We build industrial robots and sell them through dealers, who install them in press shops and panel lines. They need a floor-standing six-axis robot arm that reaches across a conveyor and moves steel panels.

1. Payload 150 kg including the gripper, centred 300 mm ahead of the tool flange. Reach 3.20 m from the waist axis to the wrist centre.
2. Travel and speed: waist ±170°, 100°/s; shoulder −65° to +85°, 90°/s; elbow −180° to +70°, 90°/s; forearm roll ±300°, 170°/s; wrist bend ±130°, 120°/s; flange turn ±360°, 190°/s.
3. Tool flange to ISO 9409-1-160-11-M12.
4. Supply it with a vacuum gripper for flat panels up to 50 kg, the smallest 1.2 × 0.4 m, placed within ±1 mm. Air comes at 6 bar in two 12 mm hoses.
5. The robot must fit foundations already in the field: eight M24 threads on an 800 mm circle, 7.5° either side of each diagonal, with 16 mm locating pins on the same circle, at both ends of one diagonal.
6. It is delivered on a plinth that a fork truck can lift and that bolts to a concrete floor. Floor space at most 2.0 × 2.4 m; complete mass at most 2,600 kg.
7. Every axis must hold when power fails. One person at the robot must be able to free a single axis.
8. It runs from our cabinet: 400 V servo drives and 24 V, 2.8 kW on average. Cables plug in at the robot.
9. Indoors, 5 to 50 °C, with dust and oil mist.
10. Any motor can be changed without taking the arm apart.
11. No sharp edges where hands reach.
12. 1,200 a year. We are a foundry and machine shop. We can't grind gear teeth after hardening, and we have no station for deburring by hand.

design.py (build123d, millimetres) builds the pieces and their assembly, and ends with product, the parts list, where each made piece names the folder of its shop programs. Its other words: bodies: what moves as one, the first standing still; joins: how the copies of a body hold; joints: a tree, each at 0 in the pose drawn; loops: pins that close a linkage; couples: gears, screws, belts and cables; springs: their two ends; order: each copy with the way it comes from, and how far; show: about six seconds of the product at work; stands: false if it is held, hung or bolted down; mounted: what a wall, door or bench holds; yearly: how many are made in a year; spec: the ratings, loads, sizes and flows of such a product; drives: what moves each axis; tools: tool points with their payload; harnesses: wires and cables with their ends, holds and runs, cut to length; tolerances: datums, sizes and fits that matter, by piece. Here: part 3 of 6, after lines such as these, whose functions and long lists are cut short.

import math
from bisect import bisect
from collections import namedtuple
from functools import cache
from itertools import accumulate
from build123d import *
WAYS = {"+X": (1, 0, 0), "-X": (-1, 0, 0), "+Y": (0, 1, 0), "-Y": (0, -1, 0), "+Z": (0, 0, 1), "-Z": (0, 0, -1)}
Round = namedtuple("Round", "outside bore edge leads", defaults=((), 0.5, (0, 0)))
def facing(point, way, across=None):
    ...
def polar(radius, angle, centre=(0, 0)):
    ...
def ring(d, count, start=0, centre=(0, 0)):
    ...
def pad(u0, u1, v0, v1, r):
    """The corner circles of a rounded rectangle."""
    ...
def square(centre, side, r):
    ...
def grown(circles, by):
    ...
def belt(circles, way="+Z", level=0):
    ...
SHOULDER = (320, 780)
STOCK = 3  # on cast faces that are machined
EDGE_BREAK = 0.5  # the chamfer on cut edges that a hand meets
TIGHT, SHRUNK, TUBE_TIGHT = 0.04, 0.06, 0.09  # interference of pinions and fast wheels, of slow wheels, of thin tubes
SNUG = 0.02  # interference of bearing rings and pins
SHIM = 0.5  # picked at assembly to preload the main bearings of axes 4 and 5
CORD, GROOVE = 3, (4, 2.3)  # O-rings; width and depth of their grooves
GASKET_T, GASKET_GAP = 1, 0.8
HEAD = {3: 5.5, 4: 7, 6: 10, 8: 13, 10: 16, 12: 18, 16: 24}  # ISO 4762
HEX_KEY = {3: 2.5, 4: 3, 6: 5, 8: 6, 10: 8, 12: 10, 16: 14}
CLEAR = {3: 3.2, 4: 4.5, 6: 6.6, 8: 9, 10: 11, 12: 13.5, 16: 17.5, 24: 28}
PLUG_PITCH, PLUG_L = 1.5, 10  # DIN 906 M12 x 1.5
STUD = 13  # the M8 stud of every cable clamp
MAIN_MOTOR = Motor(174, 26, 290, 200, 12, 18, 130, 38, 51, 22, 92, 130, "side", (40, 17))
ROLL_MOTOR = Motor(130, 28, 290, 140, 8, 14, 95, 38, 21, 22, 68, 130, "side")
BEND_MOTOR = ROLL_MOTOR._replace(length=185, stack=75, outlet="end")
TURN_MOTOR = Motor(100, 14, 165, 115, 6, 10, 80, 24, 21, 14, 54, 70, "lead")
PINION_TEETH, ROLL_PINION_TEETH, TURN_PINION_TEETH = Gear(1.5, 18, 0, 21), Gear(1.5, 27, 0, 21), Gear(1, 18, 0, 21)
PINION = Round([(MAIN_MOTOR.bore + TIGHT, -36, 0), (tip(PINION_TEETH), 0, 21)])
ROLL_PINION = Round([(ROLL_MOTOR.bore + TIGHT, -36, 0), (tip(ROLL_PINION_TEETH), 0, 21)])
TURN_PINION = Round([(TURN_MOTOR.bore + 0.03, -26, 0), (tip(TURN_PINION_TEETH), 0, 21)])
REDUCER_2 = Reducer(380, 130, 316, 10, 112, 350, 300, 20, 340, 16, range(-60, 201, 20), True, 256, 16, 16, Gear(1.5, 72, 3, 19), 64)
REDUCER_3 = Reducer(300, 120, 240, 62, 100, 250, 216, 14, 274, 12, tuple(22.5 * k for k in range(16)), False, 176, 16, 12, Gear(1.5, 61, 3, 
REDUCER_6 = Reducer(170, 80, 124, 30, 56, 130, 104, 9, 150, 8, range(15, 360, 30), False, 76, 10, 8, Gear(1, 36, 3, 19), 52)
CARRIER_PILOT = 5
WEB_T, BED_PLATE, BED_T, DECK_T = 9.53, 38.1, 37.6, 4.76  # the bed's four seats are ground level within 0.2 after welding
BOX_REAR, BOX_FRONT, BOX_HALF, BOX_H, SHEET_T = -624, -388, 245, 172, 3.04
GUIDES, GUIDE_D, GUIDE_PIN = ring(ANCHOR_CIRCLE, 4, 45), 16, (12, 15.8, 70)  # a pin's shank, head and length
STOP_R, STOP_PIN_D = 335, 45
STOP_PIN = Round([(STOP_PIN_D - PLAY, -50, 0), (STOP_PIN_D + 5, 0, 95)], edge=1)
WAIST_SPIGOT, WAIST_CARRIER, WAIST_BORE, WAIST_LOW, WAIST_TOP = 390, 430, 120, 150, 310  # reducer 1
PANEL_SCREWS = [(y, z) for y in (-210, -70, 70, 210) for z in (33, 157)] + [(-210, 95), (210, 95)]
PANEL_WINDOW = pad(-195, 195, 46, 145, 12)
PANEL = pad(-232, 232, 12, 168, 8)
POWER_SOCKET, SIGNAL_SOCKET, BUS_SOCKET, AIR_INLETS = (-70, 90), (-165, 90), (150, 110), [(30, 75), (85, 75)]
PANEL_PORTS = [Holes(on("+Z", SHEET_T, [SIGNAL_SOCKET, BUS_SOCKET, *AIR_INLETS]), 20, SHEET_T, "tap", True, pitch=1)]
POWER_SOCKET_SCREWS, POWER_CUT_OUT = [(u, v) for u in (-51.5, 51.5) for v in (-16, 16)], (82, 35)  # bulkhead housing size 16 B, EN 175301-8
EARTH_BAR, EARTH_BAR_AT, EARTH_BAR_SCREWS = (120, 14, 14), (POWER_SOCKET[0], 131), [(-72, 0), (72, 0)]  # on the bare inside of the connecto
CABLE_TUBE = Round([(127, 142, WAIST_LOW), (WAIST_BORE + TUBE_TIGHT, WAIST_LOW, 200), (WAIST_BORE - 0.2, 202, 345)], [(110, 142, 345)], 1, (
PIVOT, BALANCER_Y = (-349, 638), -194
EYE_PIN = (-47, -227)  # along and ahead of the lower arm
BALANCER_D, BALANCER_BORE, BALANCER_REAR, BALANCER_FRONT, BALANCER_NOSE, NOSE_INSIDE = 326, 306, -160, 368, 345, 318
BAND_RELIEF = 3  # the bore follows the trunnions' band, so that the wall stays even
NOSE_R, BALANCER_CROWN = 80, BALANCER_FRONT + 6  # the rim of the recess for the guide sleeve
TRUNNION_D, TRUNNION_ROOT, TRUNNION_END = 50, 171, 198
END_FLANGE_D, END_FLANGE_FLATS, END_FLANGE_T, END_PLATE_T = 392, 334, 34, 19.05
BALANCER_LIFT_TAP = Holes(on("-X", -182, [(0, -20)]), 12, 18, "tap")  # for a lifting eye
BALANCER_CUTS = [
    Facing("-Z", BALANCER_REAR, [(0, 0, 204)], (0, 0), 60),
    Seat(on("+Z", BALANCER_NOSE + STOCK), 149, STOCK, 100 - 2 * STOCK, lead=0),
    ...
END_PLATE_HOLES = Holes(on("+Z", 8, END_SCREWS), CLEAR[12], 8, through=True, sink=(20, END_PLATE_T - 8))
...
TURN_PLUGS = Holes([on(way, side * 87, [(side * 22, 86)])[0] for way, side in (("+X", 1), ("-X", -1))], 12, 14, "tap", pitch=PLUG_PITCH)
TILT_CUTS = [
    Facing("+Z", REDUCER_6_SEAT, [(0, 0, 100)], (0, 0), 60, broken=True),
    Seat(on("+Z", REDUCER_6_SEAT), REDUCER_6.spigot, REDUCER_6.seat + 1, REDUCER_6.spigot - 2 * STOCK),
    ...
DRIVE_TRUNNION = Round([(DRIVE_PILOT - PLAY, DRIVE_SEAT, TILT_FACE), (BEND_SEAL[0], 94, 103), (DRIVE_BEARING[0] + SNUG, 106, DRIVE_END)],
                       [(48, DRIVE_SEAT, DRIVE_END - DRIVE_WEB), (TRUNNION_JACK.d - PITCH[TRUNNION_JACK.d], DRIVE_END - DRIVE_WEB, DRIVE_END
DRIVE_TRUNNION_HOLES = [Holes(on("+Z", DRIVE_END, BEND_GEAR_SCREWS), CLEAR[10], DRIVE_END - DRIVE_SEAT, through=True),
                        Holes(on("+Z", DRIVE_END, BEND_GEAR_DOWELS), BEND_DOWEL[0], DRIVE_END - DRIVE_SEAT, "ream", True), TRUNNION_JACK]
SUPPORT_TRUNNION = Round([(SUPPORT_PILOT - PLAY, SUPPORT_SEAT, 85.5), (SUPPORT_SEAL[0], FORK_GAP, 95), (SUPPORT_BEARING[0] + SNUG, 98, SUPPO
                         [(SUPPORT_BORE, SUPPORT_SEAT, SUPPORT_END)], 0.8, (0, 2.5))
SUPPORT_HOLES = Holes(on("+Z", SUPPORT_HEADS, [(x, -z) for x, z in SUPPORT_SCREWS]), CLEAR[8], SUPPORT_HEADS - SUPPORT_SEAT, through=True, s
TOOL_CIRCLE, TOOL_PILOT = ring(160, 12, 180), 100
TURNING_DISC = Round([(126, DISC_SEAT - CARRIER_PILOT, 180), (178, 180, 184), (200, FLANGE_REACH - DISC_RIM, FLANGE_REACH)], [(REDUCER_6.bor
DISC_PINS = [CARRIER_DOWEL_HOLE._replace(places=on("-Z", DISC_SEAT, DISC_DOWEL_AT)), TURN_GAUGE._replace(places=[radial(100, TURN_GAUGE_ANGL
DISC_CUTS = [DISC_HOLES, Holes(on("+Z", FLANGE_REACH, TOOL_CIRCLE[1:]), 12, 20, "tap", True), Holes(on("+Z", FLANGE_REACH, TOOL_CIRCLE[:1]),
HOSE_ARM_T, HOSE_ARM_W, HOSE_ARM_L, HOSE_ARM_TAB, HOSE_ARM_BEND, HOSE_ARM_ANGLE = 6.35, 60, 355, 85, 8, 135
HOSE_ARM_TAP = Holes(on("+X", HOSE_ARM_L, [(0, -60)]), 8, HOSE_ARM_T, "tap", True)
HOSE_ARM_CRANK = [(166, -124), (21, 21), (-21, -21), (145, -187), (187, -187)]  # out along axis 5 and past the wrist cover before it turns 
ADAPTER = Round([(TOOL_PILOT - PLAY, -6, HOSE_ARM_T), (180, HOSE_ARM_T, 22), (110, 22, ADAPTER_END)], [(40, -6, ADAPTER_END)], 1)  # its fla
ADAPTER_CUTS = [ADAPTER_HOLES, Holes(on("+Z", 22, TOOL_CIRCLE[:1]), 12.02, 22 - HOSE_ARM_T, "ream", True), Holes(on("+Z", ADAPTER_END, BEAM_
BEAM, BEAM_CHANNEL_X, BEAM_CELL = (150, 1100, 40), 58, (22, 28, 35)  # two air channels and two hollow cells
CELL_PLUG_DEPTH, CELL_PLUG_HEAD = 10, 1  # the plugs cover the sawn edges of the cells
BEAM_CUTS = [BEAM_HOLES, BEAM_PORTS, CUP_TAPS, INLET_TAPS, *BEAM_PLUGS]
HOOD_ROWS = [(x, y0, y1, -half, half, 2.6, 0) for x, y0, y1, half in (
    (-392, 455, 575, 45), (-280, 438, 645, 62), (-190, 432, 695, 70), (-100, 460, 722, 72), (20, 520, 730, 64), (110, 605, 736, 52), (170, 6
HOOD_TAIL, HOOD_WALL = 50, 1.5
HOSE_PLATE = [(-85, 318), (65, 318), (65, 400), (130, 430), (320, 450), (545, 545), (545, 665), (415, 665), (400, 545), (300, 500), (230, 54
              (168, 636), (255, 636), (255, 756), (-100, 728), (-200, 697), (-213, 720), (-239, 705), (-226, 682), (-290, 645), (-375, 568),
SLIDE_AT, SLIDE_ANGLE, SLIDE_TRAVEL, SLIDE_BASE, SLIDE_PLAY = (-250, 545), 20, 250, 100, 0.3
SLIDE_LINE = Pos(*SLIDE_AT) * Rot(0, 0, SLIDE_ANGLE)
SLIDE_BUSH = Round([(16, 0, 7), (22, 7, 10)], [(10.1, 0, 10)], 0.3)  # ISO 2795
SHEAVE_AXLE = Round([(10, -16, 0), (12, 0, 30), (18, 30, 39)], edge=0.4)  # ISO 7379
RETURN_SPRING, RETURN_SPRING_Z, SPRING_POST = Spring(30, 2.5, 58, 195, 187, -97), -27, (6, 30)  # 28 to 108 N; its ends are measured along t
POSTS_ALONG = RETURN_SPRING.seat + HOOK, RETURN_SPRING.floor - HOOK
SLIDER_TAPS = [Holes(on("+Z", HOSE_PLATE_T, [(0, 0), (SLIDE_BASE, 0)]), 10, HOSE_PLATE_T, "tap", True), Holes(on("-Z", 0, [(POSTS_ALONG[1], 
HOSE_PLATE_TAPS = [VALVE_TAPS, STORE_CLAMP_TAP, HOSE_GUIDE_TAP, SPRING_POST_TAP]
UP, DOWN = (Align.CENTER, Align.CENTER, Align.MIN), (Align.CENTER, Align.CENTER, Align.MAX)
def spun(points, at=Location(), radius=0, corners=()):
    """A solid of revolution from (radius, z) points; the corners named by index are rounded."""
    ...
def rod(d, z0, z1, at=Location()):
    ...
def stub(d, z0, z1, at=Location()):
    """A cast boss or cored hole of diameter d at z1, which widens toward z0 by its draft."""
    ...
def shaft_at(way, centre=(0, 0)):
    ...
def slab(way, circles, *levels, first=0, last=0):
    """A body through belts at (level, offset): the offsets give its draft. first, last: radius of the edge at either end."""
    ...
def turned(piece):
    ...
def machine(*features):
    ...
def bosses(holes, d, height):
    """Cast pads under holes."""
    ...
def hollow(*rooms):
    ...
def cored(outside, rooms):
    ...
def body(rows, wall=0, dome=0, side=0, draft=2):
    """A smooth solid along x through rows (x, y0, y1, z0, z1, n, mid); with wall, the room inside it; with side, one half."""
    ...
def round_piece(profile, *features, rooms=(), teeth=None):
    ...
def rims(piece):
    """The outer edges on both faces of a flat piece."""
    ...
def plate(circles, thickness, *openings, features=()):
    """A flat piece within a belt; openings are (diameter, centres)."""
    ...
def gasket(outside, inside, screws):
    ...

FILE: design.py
def make_connector_gasket():
    return gasket(PANEL, PANEL_WINDOW, PANEL_SCREWS)


def make_connector_plate():
    screws = [(at[0] + u, at[1] + v) for at, spots in ((POWER_SOCKET, POWER_SOCKET_SCREWS), (EARTH_BAR_AT, EARTH_BAR_SCREWS)) for u, v in spots]
    with BuildPart() as panel:
        add(plate(PANEL, SHEET_T, (7, PANEL_SCREWS), (CLEAR[4], screws), features=PANEL_PORTS))
        with BuildSketch(), Locations(POWER_SOCKET):
            RectangleRounded(*POWER_CUT_OUT, 2)
        extrude(amount=SHEET_T, mode=Mode.SUBTRACT)
        chamfer(rims(panel), EDGE_BREAK)
    return panel.part


def make_stop_pin():
    return round_piece(STOP_PIN)


def make_cable_tube():
    return round_piece(CABLE_TUBE)


# ================================================================ frame
def saddle():
    """The U of the frame that reaches round the balancer."""
    outside, inside = ([(BALANCER_Y + side * (half - r), SADDLE_Z, r) for side in (1, -1)] for half, r in zip((TRUNNION_ROOT + EAR_T, TRUNNION_ROOT), SADDLE_R))
    rear, front, back = PIVOT[0] - EAR_FOOT, PIVOT[0] + EAR_FOOT, BALANCER_Y - TRUNNION_ROOT - EAR_T - 3
    with BuildPart() as part:
        add(slab("+X", outside, (rear, -0.5), (SADDLE_WEB, 2.4), (front, 2), first=9, last=9))
        add(slab("+X", pad(back, back + 70, SADDLE_Z - 98, SADDLE_Z + 20, 8), (rear + 9, 0), (front - 9, 0)))  # flat for the fixture
        hollow(slab("+X", inside, (rear, 1), (SADDLE_WEB, -1.9), (front, -1.5)))
        split(bisect_by=Plane.XY.offset(SADDLE_Z + STOCK), keep=Keep.BOTTOM)
    return part.part


def outrigger_rib(start, finish):
    length, angle = math.dist(start, finish), math.degrees(math.atan2(finish[1] - start[1], finish[0] - start[0]))
    outline = [(0, RIB_TOP - 14, 10), (0, 345, 10), (length, 345, 12), (length - 125, RIB_TOP - 56, 40)]
    drafted = slab("+Z", pad(-30, length + 30, -RIB_T / 2, RIB_T / 2, 5), (FRAME_PARTING, 1), (RIB_TOP, -1.6))
    return (slab("+Y", outline, (-RIB_T / 2 - 1.5, 0), (RIB_T / 2 + 1.5, 0), first=9, last=9) & drafted).moved(Pos(*start) * Rot(0, 0, angle))


def box_cove():
    """The fillet round the foot of the board box."""
    steps = [(RING_Y[1] + BOX_COVE * (1 - math.cos(a)), 2 + BOX_COVE * (1 - math.sin(a))) for a in map(math.radians, (10, 30, 50, 70, 90))]
    return [Solid.make_loft([belt(grown(BOARD_BOX, by), "+Y", y) for y, by in steps]), slab("+Y", BOARD_BOX, (RING_Y[1] - 12, steps[0][1] + 0.5), steps[0])]


def tower_strip(x, y, z, start=0):
    """A strip on the tower's rear wall, from y = start to just past a clamp's stem."""
    return slab("+Y", pad(x, x + CLAMP_SEAT_W, z - CLAMP_SEAT_H / 2, z + CLAMP_SEAT_H / 2, 3), (start, 0), (y + CLAMP_SEAT_RIM, 0))


@cache
def frame_outside():
    axis_2 = shaft_at("+Y", SHOULDER)
    with BuildPart() as frame:
        add(slab("+Y", TOWER, (RING_Y[0], 0), (RING_Y[1], -3), first=10, last=12))
        add(box_cove())
        hollow(spun([(0, MOTOR_2_Y + STOCK), (RECESS_R - 1, MOTOR_2_Y + STOCK), (RECESS_R + 2.5, RING_Y[1] + 12), (0, RING_Y[1] + 12)], axis_2, 3, (1,)))
        add(slab("+Y", BOARD_BOX, (20, 4), (BOARD_BOX_Y + STOCK, 0)))
        add(slab("+Y", [(140, 600, 14), (22, 345, 12), (135, 345, 12)], (GUSSET_Y[0], -0.5), (GUSSET_Y[1], 0), first=6, last=6))  # gusset
        add(spun(TURNTABLE, radius=14, corners=(4, 5, 6)))
        add(rod(REDUCER_2.d + 4, REDUCER_2_Y - REDUCER_2.seat - STOCK, 0, axis_2))
        add(slab("+Z", OUTRIGGER, (FRAME_PARTING, 0), (364, -1), last=10))
        add(saddle())
        add(slab("+Y", pad(SADDLE_WEB - 19, SADDLE_WEB + 21, 350, RIB_TOP, 8), (BALANCER_Y - TRUNNION_ROOT - 2, 0), (BALANCER_Y + TRUNNION_ROOT + 2, 0)))
        add([outrigger_rib(*ends) for ends in OUTRIGGER_RIBS])
        add(slab("+Y", [(*SHOULDER_GAUGE_AT, 18), *[(*polar(RING_R - 14, a, SHOULDER), 6) for a in (102, 78)]], (-20, 0), (10, 0), first=3, last=3))
        add([tower_strip(*POST_AT), tower_strip(LEDGE_X, PAIR_Y, LEDGE_Z, LEDGE_END)])
        add(slab("+Y", pad(LEAD_PORT_X, LEAD_PORT_X + 16, LEAD_PORTS_AT[0][1] - 32, LEAD_PORTS_AT[1][1] + 32, 4), (RING_Y[1] - 5, 0), (GUSSET_Y[0] + 8, 0)))  # seat of the lead grommets
        add(slab("+Z", MOTOR_1_SEAT, (FRAME_PARTING, -5), (DECK_Z + STOCK, -7)))
        add(slab("+Z", pad(-75, -10, 200, 244, 6), (FRAME_PARTING, 0.7), (DECK_Z, 0)))  # flat for the vise
        add(slab("+Z", [(140, -160, 40), (*FRAME_CLAMP_AT, 22)], (FRAME_PARTING, 0), (356, -1), last=3))  # for the harness
        add(slab("+Y", [(256, 272, 12), (STOP_R + 15, 272, 12), (STOP_R + 15, 315, 12), (256, 385, 12)], (-20, 0), (20, 0), first=4, last=4))  # meets the stop pin
        block = slab("+Z", DAMPER_BLOCK, (-DAMPER_BLOCK_T, 0), (0, 0), first=6) + slab("+Z", DAMPER_BUTTRESS, (0, 0), (DAMPER_BUTTRESS_T, 0), last=6)
        add([hand.moved(place) for hand, place in zip((block, block.mirror(Plane.XZ)), DAMPERS_2)])
        hollow(stub(REDUCER_2.spigot - 2 * STOCK - 3, -40, REDUCER_2_Y + 6, axis_2), stub(76, 40, -20, axis_2))
    return frame.part


@cache
def frame_rooms():
    """The tower's hollow with its two ports, the board box, the room over reducer 1, and the way of motor 1's pinion."""
    port, right, left = shaft_at("+Y", CABLE_PORT), RING_Y[0] + TOWER_WALL, RING_Y[1] - TOWER_WALL
    with BuildPart() as tower:
        add(slab("+Y", TOWER_ROOM, (right, 0), (left, -2), first=8, last=8))
        hollow(stub(2 * RING_R - 10, 110, -30, shaft_at("+Y", SHOULDER)))
        add([rod(PORT_D, RING_Y[0], right + 1, port), rod(BOX_PORT_D, left - 1, RING_Y[1], port)])
    waist = spun([(0, 298), (WAIST_CARRIER / 2 - STOCK, 298), (WAIST_CARRIER / 2 - STOCK, WAIST_TOP - STOCK), (118, WAIST_TOP - STOCK), (112, 314), (64, 314), (63, 370), (0, 370)], Rot(0, 0, 60))
    pinion = spun([(0, 300), (22, 300), (22, 318), (38, 318), (38, 370), (0, 370)], Pos(*MOTOR_1_AT))
    box = slab("+Y", BOARD_BOX, (RING_Y[1], -18), (BOARD_BOX_Y + 10, -16), first=8) + slab("+Y", BOX_POCKET, (MOTOR_2_Y + STOCK, -1.5), (RING_Y[1] + 1, 0), first=5)
    return tower.part, box, waist, pinion


@cache
def frame_casting():
    return cored(frame_outside(), frame_rooms())


def make_frame():
    with BuildPart() as frame:
        add(frame_casting())
        machine(*FRAME_CUTS)
    return frame.part


def make_board_cover():
    buttons = [(BRAKE_BOARD_AT[0] + u, BRAKE_BOARD_AT[1] + v) for u, v in BUTTONS]
    with BuildPart() as cover:
        add(plate(BOARD_BOX, BOARD_COVER_T, (7, BOARD_COVER_SCREWS), (9, buttons), features=BOARD_COVER_CUTS))
        chamfer(rims(cover), EDGE_BREAK)
    return cover.part


def make_board_gasket():
    return gasket(BOARD_BOX, grown(BOARD_BOX, -16), BOARD_COVER_SCREWS)


def make_button_guard():
    return plate(GUARD, GUARD_T, (14, BUTTONS), (4.8, GUARD_SCREWS))


def make_button_seal():
    """Lies under the guard and hugs the buttons' stems."""
    return plate(GUARD, GASKET_T, (BUTTON.outside[1][0] - 0.4, BUTTONS), (4.2, GUARD_SCREWS))


def bare_board(size):
    return plate(pad(-size[0] / 2, size[0] / 2, -size[1] / 2, size[1] / 2, BOARD_CORNER), BOARD_T, (CLEAR[3], BOARD_HOLES[size]))


def make_brake_board():
    return bare_board(BRAKE_BOARD)


def make_measuring_board():
    return bare_board(MEASURING_BOARD)


# ================================================================ balancer
@cache
def ear_casting():
    foot = 8 - EAR_H - STOCK
    with BuildPart() as ear:
        add(slab("+Z", [(0, 0, EAR_R), (8 - EAR_FOOT, foot, 8), (EAR_FOOT - 8, foot, 8)], (0, 0), (-EAR_T, -1.2), last=5))
        hollow(spun([(0, 1), (52.5, 1), (51.5, -24), (47, -24), (46, -32), (0, -32)]))
    return ear.part


def make_cradle_ear():
    with BuildPart() as ear:
        add(ear_casting())
        machine(*EAR_CUTS)
    return ear.part


@cache
def balancer_outside():
    r, rear, flange = BALANCER_D / 2, BALANCER_REAR - STOCK, BALANCER_REAR + END_FLANGE_T
    with BuildPart() as housing:
        add(spun([(0, rear), (END_FLANGE_D / 2, rear), (END_FLANGE_D / 2, flange - 4), (r + 12, flange), (r + 11, -84), (r + 15, -82), (r + 15, -72), (r + 2, -66), (r + 2, -46), (r + 5, -40), (r + 5, 40), (r, 50),
                  (r, BALANCER_FRONT), (NOSE_R, BALANCER_CROWN), (0, BALANCER_CROWN)], radius=26, corners=(12,)))
        with BuildSketch(Plane.XY.offset(-60)), PolarLocations(END_FLANGE_FLATS / 2, 2, 90):  # flats that pass between the ears
            Polygon((0, 0), (-3, -150), (50, -150), (50, 150), (-3, 150), align=None)
        extrude(amount=-120, mode=Mode.SUBTRACT)
        for way in ("+Y", "-Y"):
            add(spun([(0, 150), (36, 150), (34, TRUNNION_ROOT + STOCK - 1), (TRUNNION_D / 2 + STOCK, TRUNNION_ROOT + STOCK), (TRUNNION_D / 2 + STOCK, TRUNNION_END + STOCK - 1.5), (0, TRUNNION_END + STOCK)], shaft_at(way)))
        add(bosses(BALANCER_LIFT_TAP, 30, 20))
    return housing.part


@cache
def balancer_rooms():
    """The springs' room with its stepped floor, and the recess in the nose."""
    rear, levels = BALANCER_REAR - STOCK, [s.floor for s in SPRINGS] + [NOSE_INSIDE]
    steps = [p for bore, low, high in zip(SPRING_BORES, levels, levels[1:]) for p in ((bore / 2 - 1.5, low), (bore / 2 - 2, high))]
    relief = [(BALANCER_BORE / 2 + deeper, z) for deeper, z in ((0, -50), (BAND_RELIEF, -38), (BAND_RELIEF, 38), (0, 50))]
    return (spun([(0, rear), (BALANCER_BORE / 2, rear), *relief, (BALANCER_BORE / 2, levels[0]), *steps, (47, NOSE_INSIDE), (47, BALANCER_CROWN), (0, BALANCER_CROWN)], radius=4, corners=(6,)),
            spun([(0, BALANCER_NOSE + STOCK), (NOSE_R - 3, BALANCER_NOSE + STOCK), (NOSE_R, BALANCER_CROWN), (0, BALANCER_CROWN)]))


@cache
def balancer_casting():
    return cored(balancer_outside(), balancer_rooms())


def make_balancer_housing():
    with BuildPart() as housing:
        add(balancer_casting())
        machine(*BALANCER_CUTS)
    return housing.part


def make_end_plate():
    with BuildPart() as end:
        with BuildSketch():
            Circle(END_FLANGE_D / 2)
            Rectangle(END_FLANGE_D + 2, END_FLANGE_FLATS, mode=Mode.INTERSECT)
            Circle(45, mode=Mode.SUBTRACT)  # for the press that closes the unit
        extrude(amount=END_PLATE_T)
        chamfer(rims(end), EDGE_BREAK)
        machine(END_PLATE_HOLES, CAP_TAPS, JACK_TAPS)
        chamfer([edge for edge in end.edges().filter_by(GeomType.CIRCLE).group_by(Axis.Z)[-1] if math.isclose(2 * edge.radius, END_PLATE_HOLES.sink[0])], EDGE_BREAK)
    return end.part

def make_rear_cap():
    return round_piece(REAR_CAP, CAP_HOLES)


def make_guide_sleeve():
    return round_piece(GUIDE_SLEEVE, SLEEVE_HOLES)


def make_piston():
    return round_piece(PISTON, PISTON_HOLES)


def make_pull_rod():
    with BuildPart() as pull:
        add(turned(ROD))
        hollow(rod(30, -EYE_NECK, ROD_RELIEF[1] - EYE_NECK) - rod(ROD_RELIEF[0], -EYE_NECK, ROD_RELIEF[1] - EYE_NECK))
        machine(ROD_TAPS)
    return pull.part


@cache
def eye_casting():
    """A drop: the flanks run from the neck tangent into the ring."""
    half, neck = EYE_W / 2, 6 - EYE_NECK - STOCK
    with BuildPart() as eye:
        add(slab("+Z", [(0, 0, EYE_D / 2), (neck, 25, 6), (neck, -25, 6)], (-half, -0.8), (0, 0), (half, -0.8), first=3, last=3))
        hollow(spun([(0, -half), (40, -half), (39, 0), (40, half), (0, half)]))
    return eye.part


def make_rod_eye():
    with BuildPart() as eye:
        add(eye_casting())
        machine(*EYE_CUTS)
    return eye.part


def make_eye_shaft():
    return round_piece(EYE_SHAFT)


def make_eye_end_disc():
    return round_piece(EYE_WASHER, EYE_WASHER_TAP)


def sleeve(bore, d, length):
    with BuildPart() as tube:
        Cylinder(d / 2, length, align=UP)
        Cylinder(bore / 2, length, align=UP, mode=Mode.SUBTRACT)
    return tube.part


def fitted_length(spring):
    return spring.floor - spring.seat - BALANCER_SPAN


def spring_room(spring):
    return sleeve(spring.d - 2 * spring.wire, spring.d, fitted_length(spring))


def make_outer_spring():
    return spring_room(OUTER_SPRING)


def make_middle_spring():
    return spring_room(MIDDLE_SPRING)


def make_inner_spring():
    return spring_room(INNER_SPRING)


def make_core_spring():
    return spring_room(CORE_SPRING)


# ================================================================ lower arm
@cache
def lower_arm_outside():
    with BuildPart() as arm:
        add(body(ARM_ROWS))
        for x, (r, _, rim), face, reducer in HUBS:
            lip, seat = face + CARRIER_PILOT, reducer.bore / 2 - STOCK
            add(spun([(0, rim), (r - 3, rim), (r, ARM_PARTING), (r - 3, lip), (seat, lip), (seat - 1, face + STOCK), (seat - 42, face + STOCK), (seat - 46, face - 5), (0, face - 5)], Pos(x, 0) * Rot(0, 0, 180 * (x == 0)), 7, (1, 3)))
        add(slab("+Z", [(*EYE_PIN, EYE_LUG_R), (-10, -60, 95)], (EYE_LUG_Z[0], -1), (ARM_PARTING, 0), (EYE_LUG_Z[1], -1), first=5, last=5))
        add(spun([(0, -230), (32, -230), (31, BALANCER_Y - EYE_BEARING[2] / 2 + STOCK), (0, BALANCER_Y - EYE_BEARING[2] / 2 + STOCK)], Pos(*EYE_PIN)))
        add(slab("+Z", pad(-SHOULDER_HUB[0] - 3, -157, -32, 32, 5), (ARM_PARTING - 24, -0.5), (ARM_PARTING, 0), (ARM_PARTING + 24, -0.5)))  # gate pad
        add(bosses(ARM_HOSE_TAPS, 24, 10) + bosses(ARM_USER_TAPS, 20, 11))
        for place in DAMPERS_3:
            add(slab("+Y", pad(-33, 33, -16, 0, 3), (-31, -0.6), (0, 0), (31, -0.6)).moved(place))
        add(slab("+Z", pad(DAMPER_2_R - 33, DAMPER_2_R + 50, -STOP_LUG_HALF, STOP_LUG_HALF, 7), (-190, 2.6), (STOP_LUG_END, -0.8), last=5))
    return arm.part


def arm_windows():
    long, wide = ARM_WINDOW
    return [slab("+Z", [(x + side * (long - wide) / 2, y, wide / 2) for side in (1, -1)], (-215, 1), (-145, -0.8)) for x, y in ARM_WINDOWS]


@cache
def lower_arm_room():
    """The hollow, which opens into a recess in each hub on the outer side and through two windows on the inner."""
    rows = [(70, -100, 110, -356, -176), (170, -95, 190, -356, -172), *[r[:5] for r in ARM_ROWS[2:-2]], (1130, -135, 145, -335, -198), (1230, -90, 90, -334, -206)]
    with BuildPart() as room:
        add(body([(*r, *ARM_ROWS[0][5:]) for r in rows], ARM_WALL))
        for x, (_, r, rim), face, _ in HUBS:
            floor = face - HUB_FLOOR - 2
            add(spun([(0, floor), (r - 3, floor), (r, rim), (0, rim)], Pos(x, 0) * Rot(0, 0, 180 * (x == 0)), 5, (1,)))
        add(arm_windows())
        hollow(*[spun([(0, 0), (13, 0), (16, -14), (0, -14)], Pos(*seat)) for seat in ARM_INNER_CLAMPS])
    return room.part


def make_lower_arm():
    with BuildPart() as arm:
        add(lower_arm_outside())
        hollow(lower_arm_room())
        machine(*ARM_CUTS)
    return arm.part


# ================================================================ elbow housing and forearm
@cache
def elbow_outside():
    axis_3, axis_4 = shaft_at("+Y"), shaft_at("+X", ROLL_AT)
    seat, r, wall = REDUCER_3_SEAT - STOCK, REDUCER_3.d / 2, ROLL_FLOOR + CASE_FLOOR
    with BuildPart() as housing:
        add(slab("+X", ROLL_CASE, (ROLL_SPLIT - STOCK, 0), (wall - 2, -1.5), last=6))
        add(spun(BARREL, axis_4, 60, (2, 3)))
        add(spun([(0, seat), (r - 0.3, seat), (r + 1, HUB_BELLY), (r - 3, MOTOR_3_Y - 2), (0, MOTOR_3_Y - 2)], axis_3, 24, (3,)))
        add(slab("+Y", [(20, 0, 115), (235, 150, 40), (40, 150, 50)], (-84, 0), (HUB_BELLY, 0.5), (-34, 0), first=14, last=14))
        add(slab("+Y", square((0, 0), MAIN_MOTOR.side + 2, 31), (-30, 0.6), (MOTOR_3_Y + STOCK, 0)))
        add(slab("+X", square(ROLL_MOTOR_AT, ROLL_MOTOR.side + 2, 31), (wall - 10, 0.4), (wall + STOCK, 0)))
        add(slab("+X", pad(250, 288, 140, 256, 10), (wall - 10, 0.4), (wall + STOCK, 0)))  # flat for the vise
        add([stub(ROLL_BOSS_D, wall - 10, wall + STOCK - 0.5, shaft_at("+X", at)) for at in ROLL_SHAFTS])
        add(slab("+Y", pad(-69, 62, 270, 352, 14), (0, 1.3), (HOSE_PLATE_Y + STOCK, 0)))
        x, z = polar(HORN_R, 90 - HORN_ANGLE)
        add(slab("+Y", [(x + k * HORN_D, z, HORN_D / 2) for k in (0, 1)], (ARM_PARTING - 32, -0.6), (-150, 2), first=6))
        add(slab("+Y", pad(x - 70, x + 86, z - 24, z + 24, 6), (-178, 0), (-70, 2.1), first=3))
        hollow(stub(2 * r + 10, -170, seat, axis_3))
    return housing.part


@cache
def elbow_rooms():
    """The barrel's bore, the gear case, the hole of motor 4, and the room of reducer 3."""
    seat, r = REDUCER_3_SEAT - STOCK, REDUCER_3.spigot / 2
    return (spun(BARREL_ROOM, shaft_at("+X", ROLL_AT)), slab("+X", ROLL_CASE, (ROLL_SPLIT - 5, -CASE_RIM), (ROLL_FLOOR, -CASE_RIM - 1.1)),
            stub(ROLL_MOTOR.pilot - 2 * STOCK - 0.7, ROLL_FLOOR - 1, ROLL_FLOOR + CASE_FLOOR + 5, shaft_at("+X", ROLL_MOTOR_AT)),
            spun([(0, seat), (r - STOCK, seat), (r - STOCK, seat + 18), (r + 2, seat + 23), (r + 2, REDUCER_3_Y + 4), (38, REDUCER_3_Y + 4), (38, 10), (0, 10)], shaft_at("+Y")))


@cache
def elbow_casting():
    return cored(elbow_outside(), elbow_rooms())


def make_elbow_housing():
    with BuildPart() as housing:
        add(elbow_casting())
        machine(*ELBOW_CUTS)
    return housing.part


@cache
def roll_cover_casting():
    face, knee = ROLL_SPLIT + STOCK, ROLL_FLOOR - SHAFT_SPAN - 15
    shell = lambda inset, start, rise: Solid.make_loft([belt(grown(ROLL_CASE, -inset), "+X", start), belt(grown(ROLL_CASE, -inset - 1.5), "+X", knee + rise), belt(ROLL_CROWN, "+X", ROLL_COVER_REAR + 1.5 * rise)], ruled=True)
    with BuildPart() as cover:
        add(shell(CASE_RIM, face, 0))
        add(slab("+X", ROLL_CASE, (face, 0), (ROLL_SPLIT - COVER_FLANGE, -0.4)))
        add(bosses(ROLL_ADJUSTERS, 56, 20))
        room = shell(CASE_RIM + COVER_WALL, face + 1, 6)
        hubs = [(ROLL_SLOW_AT, 32, ROLL_FLOOR - SHAFT_SPAN), (ROLL_FAST_AT, 29, ROLL_FLOOR - SHAFT_SPAN), (ROLL_AT, 66, ROLL_COVER_REAR + 20), *[((y, z), 11, x + 27) for y, z, x in ROLL_COVER_BOSSES[1:]]]
        hollow(room - [spun([(0, x), (r, x), (r + 3, ROLL_COVER_REAR), (0, ROLL_COVER_REAR)], shaft_at("+X", at)) for at, r, x in hubs])
        add([spun([(0, x), (13, x), (15, x + 22), (0, x + 22)], shaft_at("+X", (y, z))) for y, z, x in ROLL_COVER_BOSSES])
        add(spun([(0, ROLL_COVER_RIM), (56, ROLL_COVER_RIM), (60, ROLL_COVER_REAR), (0, ROLL_COVER_REAR)], shaft_at("+X", ROLL_AT), 3, (1,)))
        hollow(spun([(0, ROLL_COVER_RIM - 1), (47, ROLL_COVER_RIM - 1), (48, ROLL_COVER_REAR + 21), (0, ROLL_COVER_REAR + 21)], shaft_at("+X", ROLL_AT)))
    return cover.part


def make_roll_gear_cover():
    with BuildPart() as cover:
        add(roll_cover_casting())
        machine(*ROLL_COVER_CUTS)
    return cover.part


def make_arm_shaft():
    return round_piece(ARM_SHAFT, *ARM_SHAFT_TAPS, *ARM_SHAFT_PINS)


def make_wear_ring():
    return round_piece(WEAR_RING)


def make_cable_sleeve():
    return round_piece(CABLE_SLEEVE)


def forearm_pad():
    return slab("+X", FOREARM_PAD, (-FOREARM_PAD_W / 2, -0.5), (0, 0), (FOREARM_PAD_W / 2, -0.5))


def make_forearm():
    with BuildPart() as forearm:
        add(round_piece(FOREARM_TUBE, FOREARM_HOLES, FOREARM_TAPS, FOREARM_HOSE_TAP, *FOREARM_DOWELS))
        add(forearm_pad())
    return forearm.part


def hatch_boss():
    return spun([(0, 55), (HATCH_RIM / 2 + 2, 55), (HATCH_RIM / 2, HATCH_X + STOCK), (0, HATCH_X + STOCK)], shaft_at("+X", HATCH_AT))


def make_extender():
    with BuildPart() as extender:
        add(hatch_boss() - rod(*EXTENDER.bore[0]))
        add(turned(EXTENDER).rotate(Axis.Z, 180))
        machine(*EXTENDER_HOLES, *EXTENDER_DOWELS, EXTENDER_TAP, *HATCH_CUTS)
    return extender.part


def hatch_disc(thickness, bore=0):
    with BuildPart() as disc:
        with BuildSketch():
            Circle(HATCH_RIM / 2)
            if bore:
                Circle(bore / 2, mode=Mode.SUBTRACT)
            with Locations(*HATCH_SCREWS):
                Circle(3.5, mode=Mode.SUBTRACT)
        extrude(amount=thickness)
    return disc.part


def make_hatch_cover():
    return hatch_disc(SHEET_T)


def make_hatch_gasket():
    return hatch_disc(GASKET_T, HATCH_D + 2)


# ================================================================ gears
def make_pinion():
    return round_piece(PINION, teeth=PINION_TEETH)


def make_roll_pinion():
    return round_piece(ROLL_PINION, teeth=ROLL_PINION_TEETH)


def make_turn_pinion():
    return round_piece(TURN_PINION, teeth=TURN_PINION_TEETH)


def key_seat(key):
    return facing((key.seat / 2 - key.sunk, 0, key.z), WAYS["+X"], WAYS["+Z"])


def pinion_shaft(profile, teeth, key):
    return round_piece(profile, rooms=[make_key(key).moved(key_seat(key))], teeth=teeth)


def keyed_wheel(profile, teeth, key, *features):
    bore, z0, z1 = profile.bore[0]
    return round_piece(profile, *features, rooms=[Solid.make_box(bore / 2 + key.room, key.width, z1 - z0, Plane((0, -key.width / 2, z0)))], teeth=teeth)


def make_fast_shaft():
    return pinion_shaft(FAST_SHAFT, FAST_PINION_TEETH, FAST_KEY)


def make_slow_shaft():
    return pinion_shaft(SLOW_SHAFT, SLOW_PINION_TEETH, SLOW_KEY)


def make_fast_wheel():
    return keyed_wheel(FAST_WHEEL, FAST_WHEEL_TEETH, FAST_KEY)


def make_slow_wheel():
    return keyed_wheel(SLOW_WHEEL, SLOW_WHEEL_TEETH, SLOW_KEY, SLOW_WHEEL_HOLES)


def make_roll_gear():
    return round_piece(ROLL_GEAR, ROLL_GEAR_HOLES, teeth=ROLL_GEAR_TEETH)


def make_bend_gear():
    return round_piece(BEND_GEAR, BEND_GEAR_HOLES, BEND_GEAR_DOWEL_HOLES, BEND_GEAR_WINDOWS, teeth=BEND_GEAR_TEETH)


def make_fast_thrust_disc():
    return round_piece(FAST_DISC)


def make_slow_thrust_disc():
    return round_piece(SLOW_DISC)


# ================================================================ wrist
def cheek_room(split_y):
    """The hollow of a cheek: a thin wall that widens to the rim for the cover's screws."""
    out = math.copysign(1, split_y)
    room = slab("+Y", CHEEK, (out * (FORK_GAP + FORK_WALL), -FORK_WALL - 0.5), (split_y - out * 14, -FORK_WALL), (split_y - out * 7, 0.2 - CASE_RIM), (split_y + out * 5, -0.1 - CASE_RIM))
    holes = [*WRIST_COVER_SCREWS, BEND_GAUGE_AT] if out > 0 else BEND_COVER_SCREWS + BEND_DOWELS
    return room - [stub(13, out * FORK_GAP, split_y, shaft_at("+Y", at)) for at in holes]


@cache
def fork_outside():
    rear = -WRIST_LENGTH - STOCK
    with BuildPart() as fork:
        add(slab("+Y", CHEEK, (BEND_SPLIT - STOCK, 0), (0, 3), (CABLE_SPLIT + STOCK, 0)))
        add(spun([(0, rear), (COLLAR_D / 2, rear), (COLLAR_D / 2, -416), (104, -395), (88, -320), (0, -320)], shaft_at("+X"), 12, (2, 3)))
    return fork.part


@cache
def fork_rooms():
    """The gap between the cheeks, the pocket of motor 5 with the collar's bore, the gear cheek and the cable cheek."""
    axis_5, rear = shaft_at("+Y"), -WRIST_LENGTH - STOCK
    hubs = [stub(d, -FORK_GAP, BEND_FLOOR, shaft_at("+Y", at))
            for d, spots in ((66, BEND_SHAFTS), (26, BEND_PLUGS_AT), (132, [BEND_MOTOR_AT]), (32, ring(BEND_MOTOR.circle, 4, 45, BEND_MOTOR_AT))) for at in spots]
    with BuildPart() as pocket:
        add(slab("+Y", MOTOR_POCKET, (STOCK - FORK_GAP, 0), (0, 1.8), (CABLE_FLOOR + 1, 0)))
        add(spun([(0, rear), (COLLAR_PILOT / 2 - STOCK, rear), (COLLAR_PILOT / 2 - STOCK, -436), (95, -428), (95, -402), (87, -385), (80, -345), (0, -345)], shaft_at("+X")))
        add(stub(BEND_MOTOR.pilot - 2 * STOCK - 1.5, -80, BEND_FLOOR - 12, shaft_at("+Y", BEND_MOTOR_AT)))
    with BuildPart() as gear_cheek:
        add(cheek_room(BEND_SPLIT))
        hollow([stub(162, -FORK_GAP, DRIVE_BOSS, axis_5), slab("+Y", pad(-WRIST_LENGTH, 0, -11, 11, 3), (BEND_FLOOR + 1, 0), (-FORK_GAP, 0.5)), *hubs])  # the rib feeds the hubs from the collar
        add(spun([(0, DRIVE_BOSS - 2), (67, DRIVE_BOSS - 2), (66.5, DRIVE_BEARING_Y - STOCK), (57, DRIVE_BEARING_Y - STOCK), (56, 20 - FORK_GAP), (0, 20 - FORK_GAP)], axis_5))
    with BuildPart() as cable_cheek:
        add(cheek_room(CABLE_SPLIT))
        hollow([stub(131, FORK_GAP, SUPPORT_BOSS, axis_5), *bosses(CHEEK_CLAMP_TAPS, 18, 8)])
        add(stub(SUPPORT_SEAL[1] - 2 * STOCK - 1, SUPPORT_BOSS + 4, FORK_GAP - 20, axis_5))
    return slab("+Z", pad(THROAT, 150, -FORK_GAP, FORK_GAP, 8), (-140, 0), (140, 0)), pocket.part, gear_cheek.part, cable_cheek.part


@cache
def fork_casting():
    return cored(fork_outside(), fork_rooms())


def cheek_chamfer(side):
    """What is cut off the free edge of a cheek's inner face."""
    face, behind = side * FORK_GAP, side * (FORK_GAP + 2 * EDGE_BREAK)
    around = slab("+Y", pad(CHEEK_CHAMFER_END, 150, -150, 150, 1), (face, 0), (behind, 0))
    return around - slab("+Y", CHEEK, (face, CHEEK_SWELL - EDGE_BREAK), (behind, CHEEK_SWELL + EDGE_BREAK))


def make_wrist_fork():
    with BuildPart() as fork:
        add(fork_casting())
        machine(*FORK_CUTS)
        hollow(cheek_chamfer(1), cheek_chamfer(-1))
    return fork.part


def cheek_cover(split_y, rim, top, adjusters=None):
    out = math.copysign(1, top)
    with BuildPart() as cover:
        add(slab("+Y", CHEEK, (split_y - out * STOCK, 0), (rim + out * COVER_FLANGE, -0.4 - abs(rim - split_y) / 55)))
        add(slab("+Y", CHEEK, (rim, -CASE_RIM), (top, -CASE_RIM - 1.5), last=18))
        room = slab("+Y", CHEEK, (rim - out * 4, -CASE_RIM - COVER_WALL), (top - out * COVER_WALL, -CASE_RIM - COVER_WALL - 1.5), last=11)
        hollow(room - slab("+Y", BEARING_ROOF, (top, BEARING_ROOF_T), (top - out * BEARING_ROOF_T, 0)) if adjusters else room)
        if adjusters:
            hollow(slab("+Y", CHEEK, (split_y - out * 4, -CASE_RIM), (rim + out * 2, -CASE_RIM - 1)))
            add(bosses(adjusters, 58, ADJUSTER_TOP - SHAFT_SPAN))
    return cover.part


def bend_cover_casting():
    return cheek_cover(BEND_SPLIT, BEND_RIM, BEND_COVER_TOP, BEND_ADJUSTERS)


def wrist_cover_casting():
    return cheek_cover(CABLE_SPLIT, CABLE_SPLIT, WRIST_COVER_TOP)


def make_bend_gear_cover():
    with BuildPart() as cover:
        add(bend_cover_casting())
        machine(*BEND_COVER_CUTS)
    return cover.part


def make_wrist_cover():
    with BuildPart() as cover:
        add(wrist_cover_casting())
        machine(*WRIST_COVER_CUTS)
    return cover.part


def make_wrist_gasket():
    return gasket(CHEEK, grown(CHEEK, -CASE_RIM), [*WRIST_COVER_SCREWS, BEND_GAUGE_AT])


@cache
def tilt_outside():
    front = REDUCER_6_SEAT + STOCK
    with BuildPart() as housing:
        add(slab("+Z", TILT_BODY, (TILT_REAR - STOCK, 0), (88, 0), last=14))
        add(spun([(0, 70), (60, 70), (86, 72), (86, front), (0, front)], radius=3, corners=(2,)))
        add([stub(20, -30, 0, place) for place in TURN_PLUGS.places])
        add(rod(124, -100, 100, shaft_at("+Y")) & slab("+X", pad(-TILT_FACE - STOCK, TILT_FACE + STOCK, -80, 80, 5), (-70, -1.4), (0, 0), (70, -1.4)))
    return housing.part

@cache
def tilt_room():
    with BuildPart() as room:
        add(slab("+Z", TILT_ROOM, (TILT_REAR - 5, 0), (MOTOR_6_Z - STOCK, 0)))
        add(rod(SUPPORT_BORE, 50, 100, shaft_at("+Y")))
        add(slab("+Z", pad(-11, 11, 40, 76, 10), (TILT_REAR - 5, 0), (0, 0)))  # way for the leads of motor 6
        add([rod(TURN_MOTOR.pilot - 2 * STOCK, 60, 100), rod(REDUCER_6.spigot - 2 * STOCK, REDUCER_6_Z - 3, REDUCER_6_SEAT + STOCK)])
    return room.part


@cache
def tilt_casting():
    return cored(tilt_outside(), [tilt_room()])


def make_tilt_housing():
    with BuildPart() as housing:
        add(tilt_casting())
        machine(*TILT_CUTS)
    return housing.part


def make_tilt_lid():
    return plate(TILT_BODY, SHEET_T, (7, TILT_LID_SCREWS))


def make_tilt_gasket():
    return gasket(TILT_BODY, TILT_ROOM, TILT_LID_SCREWS)


def make_drive_trunnion():
    return round_piece(DRIVE_TRUNNION, *DRIVE_TRUNNION_HOLES)


def make_support_trunnion():
    return round_piece(SUPPORT_TRUNNION, SUPPORT_HOLES)


def make_tool_flange():
    return round_piece(TURNING_DISC, *DISC_CUTS, *DISC_PINS)


# ================================================================ gripper and dress pack
def make_gripper_adapter():
    return round_piece(ADAPTER, *ADAPTER_CUTS)


def beam_section():
    with BuildSketch() as outline:
        with Locations((0, BEAM[2] / 2)):
            RectangleRounded(BEAM[0], BEAM[2], 3)
            with GridLocations(2 * BEAM_CHANNEL_X, 0, 2, 1):
                Circle((12 - PLUG_PITCH) / 2, mode=Mode.SUBTRACT)
            with GridLocations(2 * BEAM_CELL[2], 0, 2, 1):
                RectangleRounded(*BEAM_CELL[:2], 3, mode=Mode.SUBTRACT)
    return outline.sketch


def make_gripper_beam():
    with BuildPart() as beam:
        Box(*BEAM, align=(Align.CENTER, Align.CENTER, Align.MIN))
        chamfer(beam.faces().filter_by(Axis.Y).edges(), EDGE_BREAK)
        extrude(Plane.XZ * beam_section(), BEAM[1] / 2, both=True, mode=Mode.INTERSECT)
        machine(*BEAM_CUTS)
    return beam.part


def make_cell_plug():
    """Drawn without its ribs"""
    with BuildPart() as plug:
        for over, height in ((TIGHT / 2, -CELL_PLUG_DEPTH), (CELL_PLUG_HEAD, CELL_PLUG_HEAD)):
            with BuildSketch():
                RectangleRounded(BEAM_CELL[0] + 2 * over, BEAM_CELL[1] + 2 * over, 3 + over)
            extrude(amount=height)
    return plug.part


def hose_arm_flat(length):
    with BuildSketch() as flat:
        Circle(95)
        Polygon(*[(x, side * HOSE_ARM_W / 2) for x, side in ((length - 20, -1), (length, -1), (length, 1), (length - 20, 1))], *HOSE_ARM_CRANK, align=None)
        Circle(TOOL_PILOT / 2 + 0.3, mode=Mode.SUBTRACT)
        with PolarLocations(80, 12, -HOSE_ARM_ANGLE):
            Circle(7, mode=Mode.SUBTRACT)
    return flat.sketch


def make_hose_arm():
    outer = HOSE_ARM_BEND + HOSE_ARM_T
    with BuildPart() as tab:
        with Locations((HOSE_ARM_L, 0, -HOSE_ARM_BEND)):
            Box(HOSE_ARM_T, HOSE_ARM_W, HOSE_ARM_TAB - HOSE_ARM_BEND, align=(Align.MAX, Align.CENTER, Align.MAX))
        chamfer(tab.faces().filter_by(Axis.X).edges() - tab.edges().group_by(Axis.Z)[-1], EDGE_BREAK)
    with BuildPart() as arm:
        extrude(hose_arm_flat(HOSE_ARM_L - outer), HOSE_ARM_T)
        chamfer(ShapeList(rims(arm)) - arm.edges().group_by(Axis.X)[-1], EDGE_BREAK)
        with BuildSketch(Plane.XZ), Locations((HOSE_ARM_L - outer, -HOSE_ARM_BEND)):
            Circle(outer)
            Circle(HOSE_ARM_BEND, mode=Mode.SUBTRACT)
            Rectangle(outer, outer, align=Align.MIN, mode=Mode.INTERSECT)
        extrude(amount=HOSE_ARM_W / 2, both=True)
        add(tab.part)
        machine(HOSE_ARM_TAP)
    return arm.part


def make_hose_plate():
    with BuildPart() as carrier:
        with BuildSketch() as outline:
            Polygon(*HOSE_PLATE, align=None)
            fillet(outline.vertices(), 10)
        extrude(amount=HOSE_PLATE_T)
        chamfer(rims(carrier), EDGE_BREAK)
        with BuildSketch():
            with Locations(*HOSE_PLATE_SCREWS):
                Circle(CLEAR[10] / 2)
            with Locations(SLIDE_LINE * Pos((SLIDE_BASE + SLIDE_TRAVEL) / 2, 0)):
                SlotCenterToCenter(SLIDE_BASE + SLIDE_TRAVEL - SLIDE_PLAY, SLIDE_BUSH.outside[0][0] + 2 * SLIDE_PLAY)
        extrude(amount=HOSE_PLATE_T, mode=Mode.SUBTRACT)
        machine(*HOSE_PLATE_TAPS)
    return carrier.part


def make_hose_slider():
    return plate(pad(-14, POSTS_ALONG[1] + 10, -12, 12, 6), HOSE_PLATE_T, features=SLIDER_TAPS)


def make_return_spring():
    s = RETURN_SPRING
    with BuildPart() as spring:
        add(sleeve(s.d - 2 * s.wire, s.d, s.floor - s.seat))
        hollow(*[rod(SPRING_POST[0] + 0.04, -s.d, s.d, shaft_at("+Y", (0, post - s.seat))) for post in POSTS_ALONG])  # the hooks' eyes
    return spring.part


def hood_half(side):
    with BuildPart() as hood:
        add(body(HOOD_ROWS, 0, HOOD_TAIL, side))
        hollow(body(HOOD_ROWS, HOOD_WALL, HOOD_TAIL, side))
    return hood.part


def make_left_hood():
    return hood_half(-1)


def make_right_hood():
    return hood_half(1)


# ================================================================ bought units and standard parts
def make_screw(d, length):
    with BuildPart() as screw:
        add(spun([(0, -length), (d / 2 - 0.5, -length), (d / 2, 0.5 - length), (d / 2, 0), (HEAD[d] / 2, 0), (HEAD[d] / 2, 0.9 * d), (HEAD[d] / 2 - 0.1 * d, d), (0, d)]))
        with BuildSketch(Plane.XY.offset(d)):
            RegularPolygon(HEX_KEY[d] / 2, 6, major_radius=False)
        extrude(amount=-0.55 * d, mode=Mode.SUBTRACT)
    return screw.part


def make_collar_screw():
    """A cap screw with a captive washer, whose underside is on z = 0."""
    with BuildPart() as screw:
        with Locations((0, 0, COLLAR_WASHER[1])):
            add(make_screw(*COLLAR_SCREW))
        Cylinder(COLLAR_WASHER[0] / 2, COLLAR_WASHER[1], align=UP)
    return screw.part


def hexagon_part(flats, height, d, length, bore=0, nose=None):
    """A hexagon on a threaded shank: bolts, air fittings and round sockets."""
    with BuildPart() as part:
        with BuildSketch():
            RegularPolygon(flats / 2, 6, major_radius=False)
        extrude(amount=height)
        Cylinder(d / 2, length, align=DOWN)
        if nose:
            Cylinder(nose[0] / 2, nose[1], align=UP)
        if bore:
            Cylinder(bore / 2, 200, mode=Mode.SUBTRACT)
    return part.part


def make_standoff():
    with BuildPart() as standoff:
        add(hexagon_part(5.5, STANDOFF_H, 3, STANDOFF_STUD))
        machine(STANDOFF_TAP)
    return standoff.part


def make_dowel(d, length, *features):
    return round_piece(Round([(d, 0, length)], edge=0.1 * d), *features)


def make_guide_pin():
    d, head, length = GUIDE_PIN
    return round_piece(Round([(d + SNUG, 0, BED_T), (head, BED_T, length)], edge=1))


def make_diamond_pin():
    d, _, length = GUIDE_PIN
    with BuildPart() as pin:
        add(make_guide_pin())
        with BuildSketch(Plane.XY.offset(BED_T)):
            Circle(d)
            Polygon((6, 0), (0, 10), (-6, 0), (0, -10), align=None, mode=Mode.SUBTRACT)
        extrude(amount=length, mode=Mode.SUBTRACT)
    return pin.part


def make_key(size):
    with BuildPart() as key:
        with BuildSketch():
            SlotOverall(size.length, size.width)
        extrude(amount=size.height)
    return key.part


def make_nut(d, flats, height):
    with BuildPart() as nut:
        with BuildSketch():
            RegularPolygon(flats / 2, 6, major_radius=False)
            Circle(d / 2, mode=Mode.SUBTRACT)
        extrude(amount=height)
    return nut.part


def make_set_screw(d, length):
    with BuildPart() as screw:
        add(turned(Round([(d, -length, 0)])))
        with BuildSketch():
            RegularPolygon(d / 4, 6, major_radius=False)
        extrude(amount=-5, mode=Mode.SUBTRACT)
    return screw.part


def make_sheave_axle():
    with BuildPart() as axle:
        add(turned(SHEAVE_AXLE))
        with BuildSketch(Plane.XY.offset(SHEAVE_AXLE.outside[-1][2])):
            RegularPolygon(HEX_KEY[8] / 2, 6, major_radius=False)
        extrude(amount=-5, mode=Mode.SUBTRACT)
    return axle.part


def make_spring_post():
    """Its head keeps the spring's hook on."""
    d, length = SPRING_POST
    with BuildPart() as post:
        add(hexagon_part(10, 5, 6, 6))
        add(turned(Round([(d, 4, length), (d + 3, length, length + 2)])))
    return post.part


def make_shim(bore, d):
    return sleeve(bore + 0.2, d - 0.2, SHIM)


def make_circlip(groove, thickness):
    """An inside circlip as it lies in its groove, its gap toward -x."""
    with BuildPart() as circlip:
        with BuildSketch():
            Circle(groove.d / 2)
            Circle(0.42 * groove.d, mode=Mode.SUBTRACT)
            Rectangle(groove.d, 0.2 * groove.d, align=(Align.MAX, Align.CENTER), mode=Mode.SUBTRACT)
            with PolarLocations(0.45 * groove.d, 2, 162, 72):
                Circle(1.5, mode=Mode.SUBTRACT)
        extrude(amount=thickness)
    return circlip.part


def make_o_ring(bore):
    with BuildPart() as o_ring:
        Torus((bore + CORD) / 2, CORD / 2)
    return o_ring.part


def make_clamp(bore, height):
    """A lined pipe clamp on a stem with an M8 stud; the cable runs along x. Its two halves are drawn as one"""
    with BuildPart() as clamp:
        add(turned(Round([(8, -STUD, 0), (14, 0, height - bore / 2 - 1)])))
        with Locations(Pos(0, 0, height) * Rot(0, 90, 0)):
            Cylinder(bore / 2 + 5, 20)
            Cylinder(bore / 2, 20, mode=Mode.SUBTRACT)
    return clamp.part


def make_seal(bore, d, width):
    a, b = bore / 2, d / 2
    with BuildPart() as seal:
        add(spun([(a + 1.5, 0), (b, 0), (b, width), (b - 2, width), (b - 2, 2), (a + 3.5, 2), (a + 3, width - 2), (a, width - 2), (a, width - 4)]))
    return seal.part


def taper_bearing(bore, d, width):
    """Cup, its back on z = 0, and cone with its row of rollers, its back on z = width."""
    a, b, h = bore / 2, d / 2, (d - bore) / 2
    track = lambda z: b - h * (0.36 - 0.22 * z / width)
    with BuildPart() as cup:
        add(spun([(track(0), 0), (b - 1, 0), (b, 1), (b, 0.8 * width), (track(0.8 * width), 0.8 * width)]))
    with BuildPart() as cone:
        add(spun([(a, 0), (a + 0.25 * h, 0), (a + 0.25 * h, 0.2 * width), (track(0.15 * width) - 0.03, 0.15 * width), (track(0.75 * width) - 0.03, 0.75 * width),
                  (a + 0.45 * h, 0.82 * width), (a + 0.45 * h, width), (a + 1, width), (a, width - 1)]))
    return cup.part, cone.part


def radial_bearing(bore, d, width):
    """Outer ring, and inner ring with its row of balls or barrel rollers, both centred on z = 0."""
    middle, ball = (bore + d) / 4, 0.14 * (d - bore)
    with BuildPart() as outer:
        add(turned(Round([(d, -width / 2, width / 2)], [(2 * middle + 1.2 * ball, -width / 2, width / 2)], 1)))
        Torus(middle, ball + 0.03, mode=Mode.SUBTRACT)
    with BuildPart() as inner:
        add(turned(Round([(2 * middle - 1.2 * ball, -width / 2, width / 2)], [(bore, -width / 2, width / 2)], 1)))
        Torus(middle, ball)
    return outer.part, inner.part
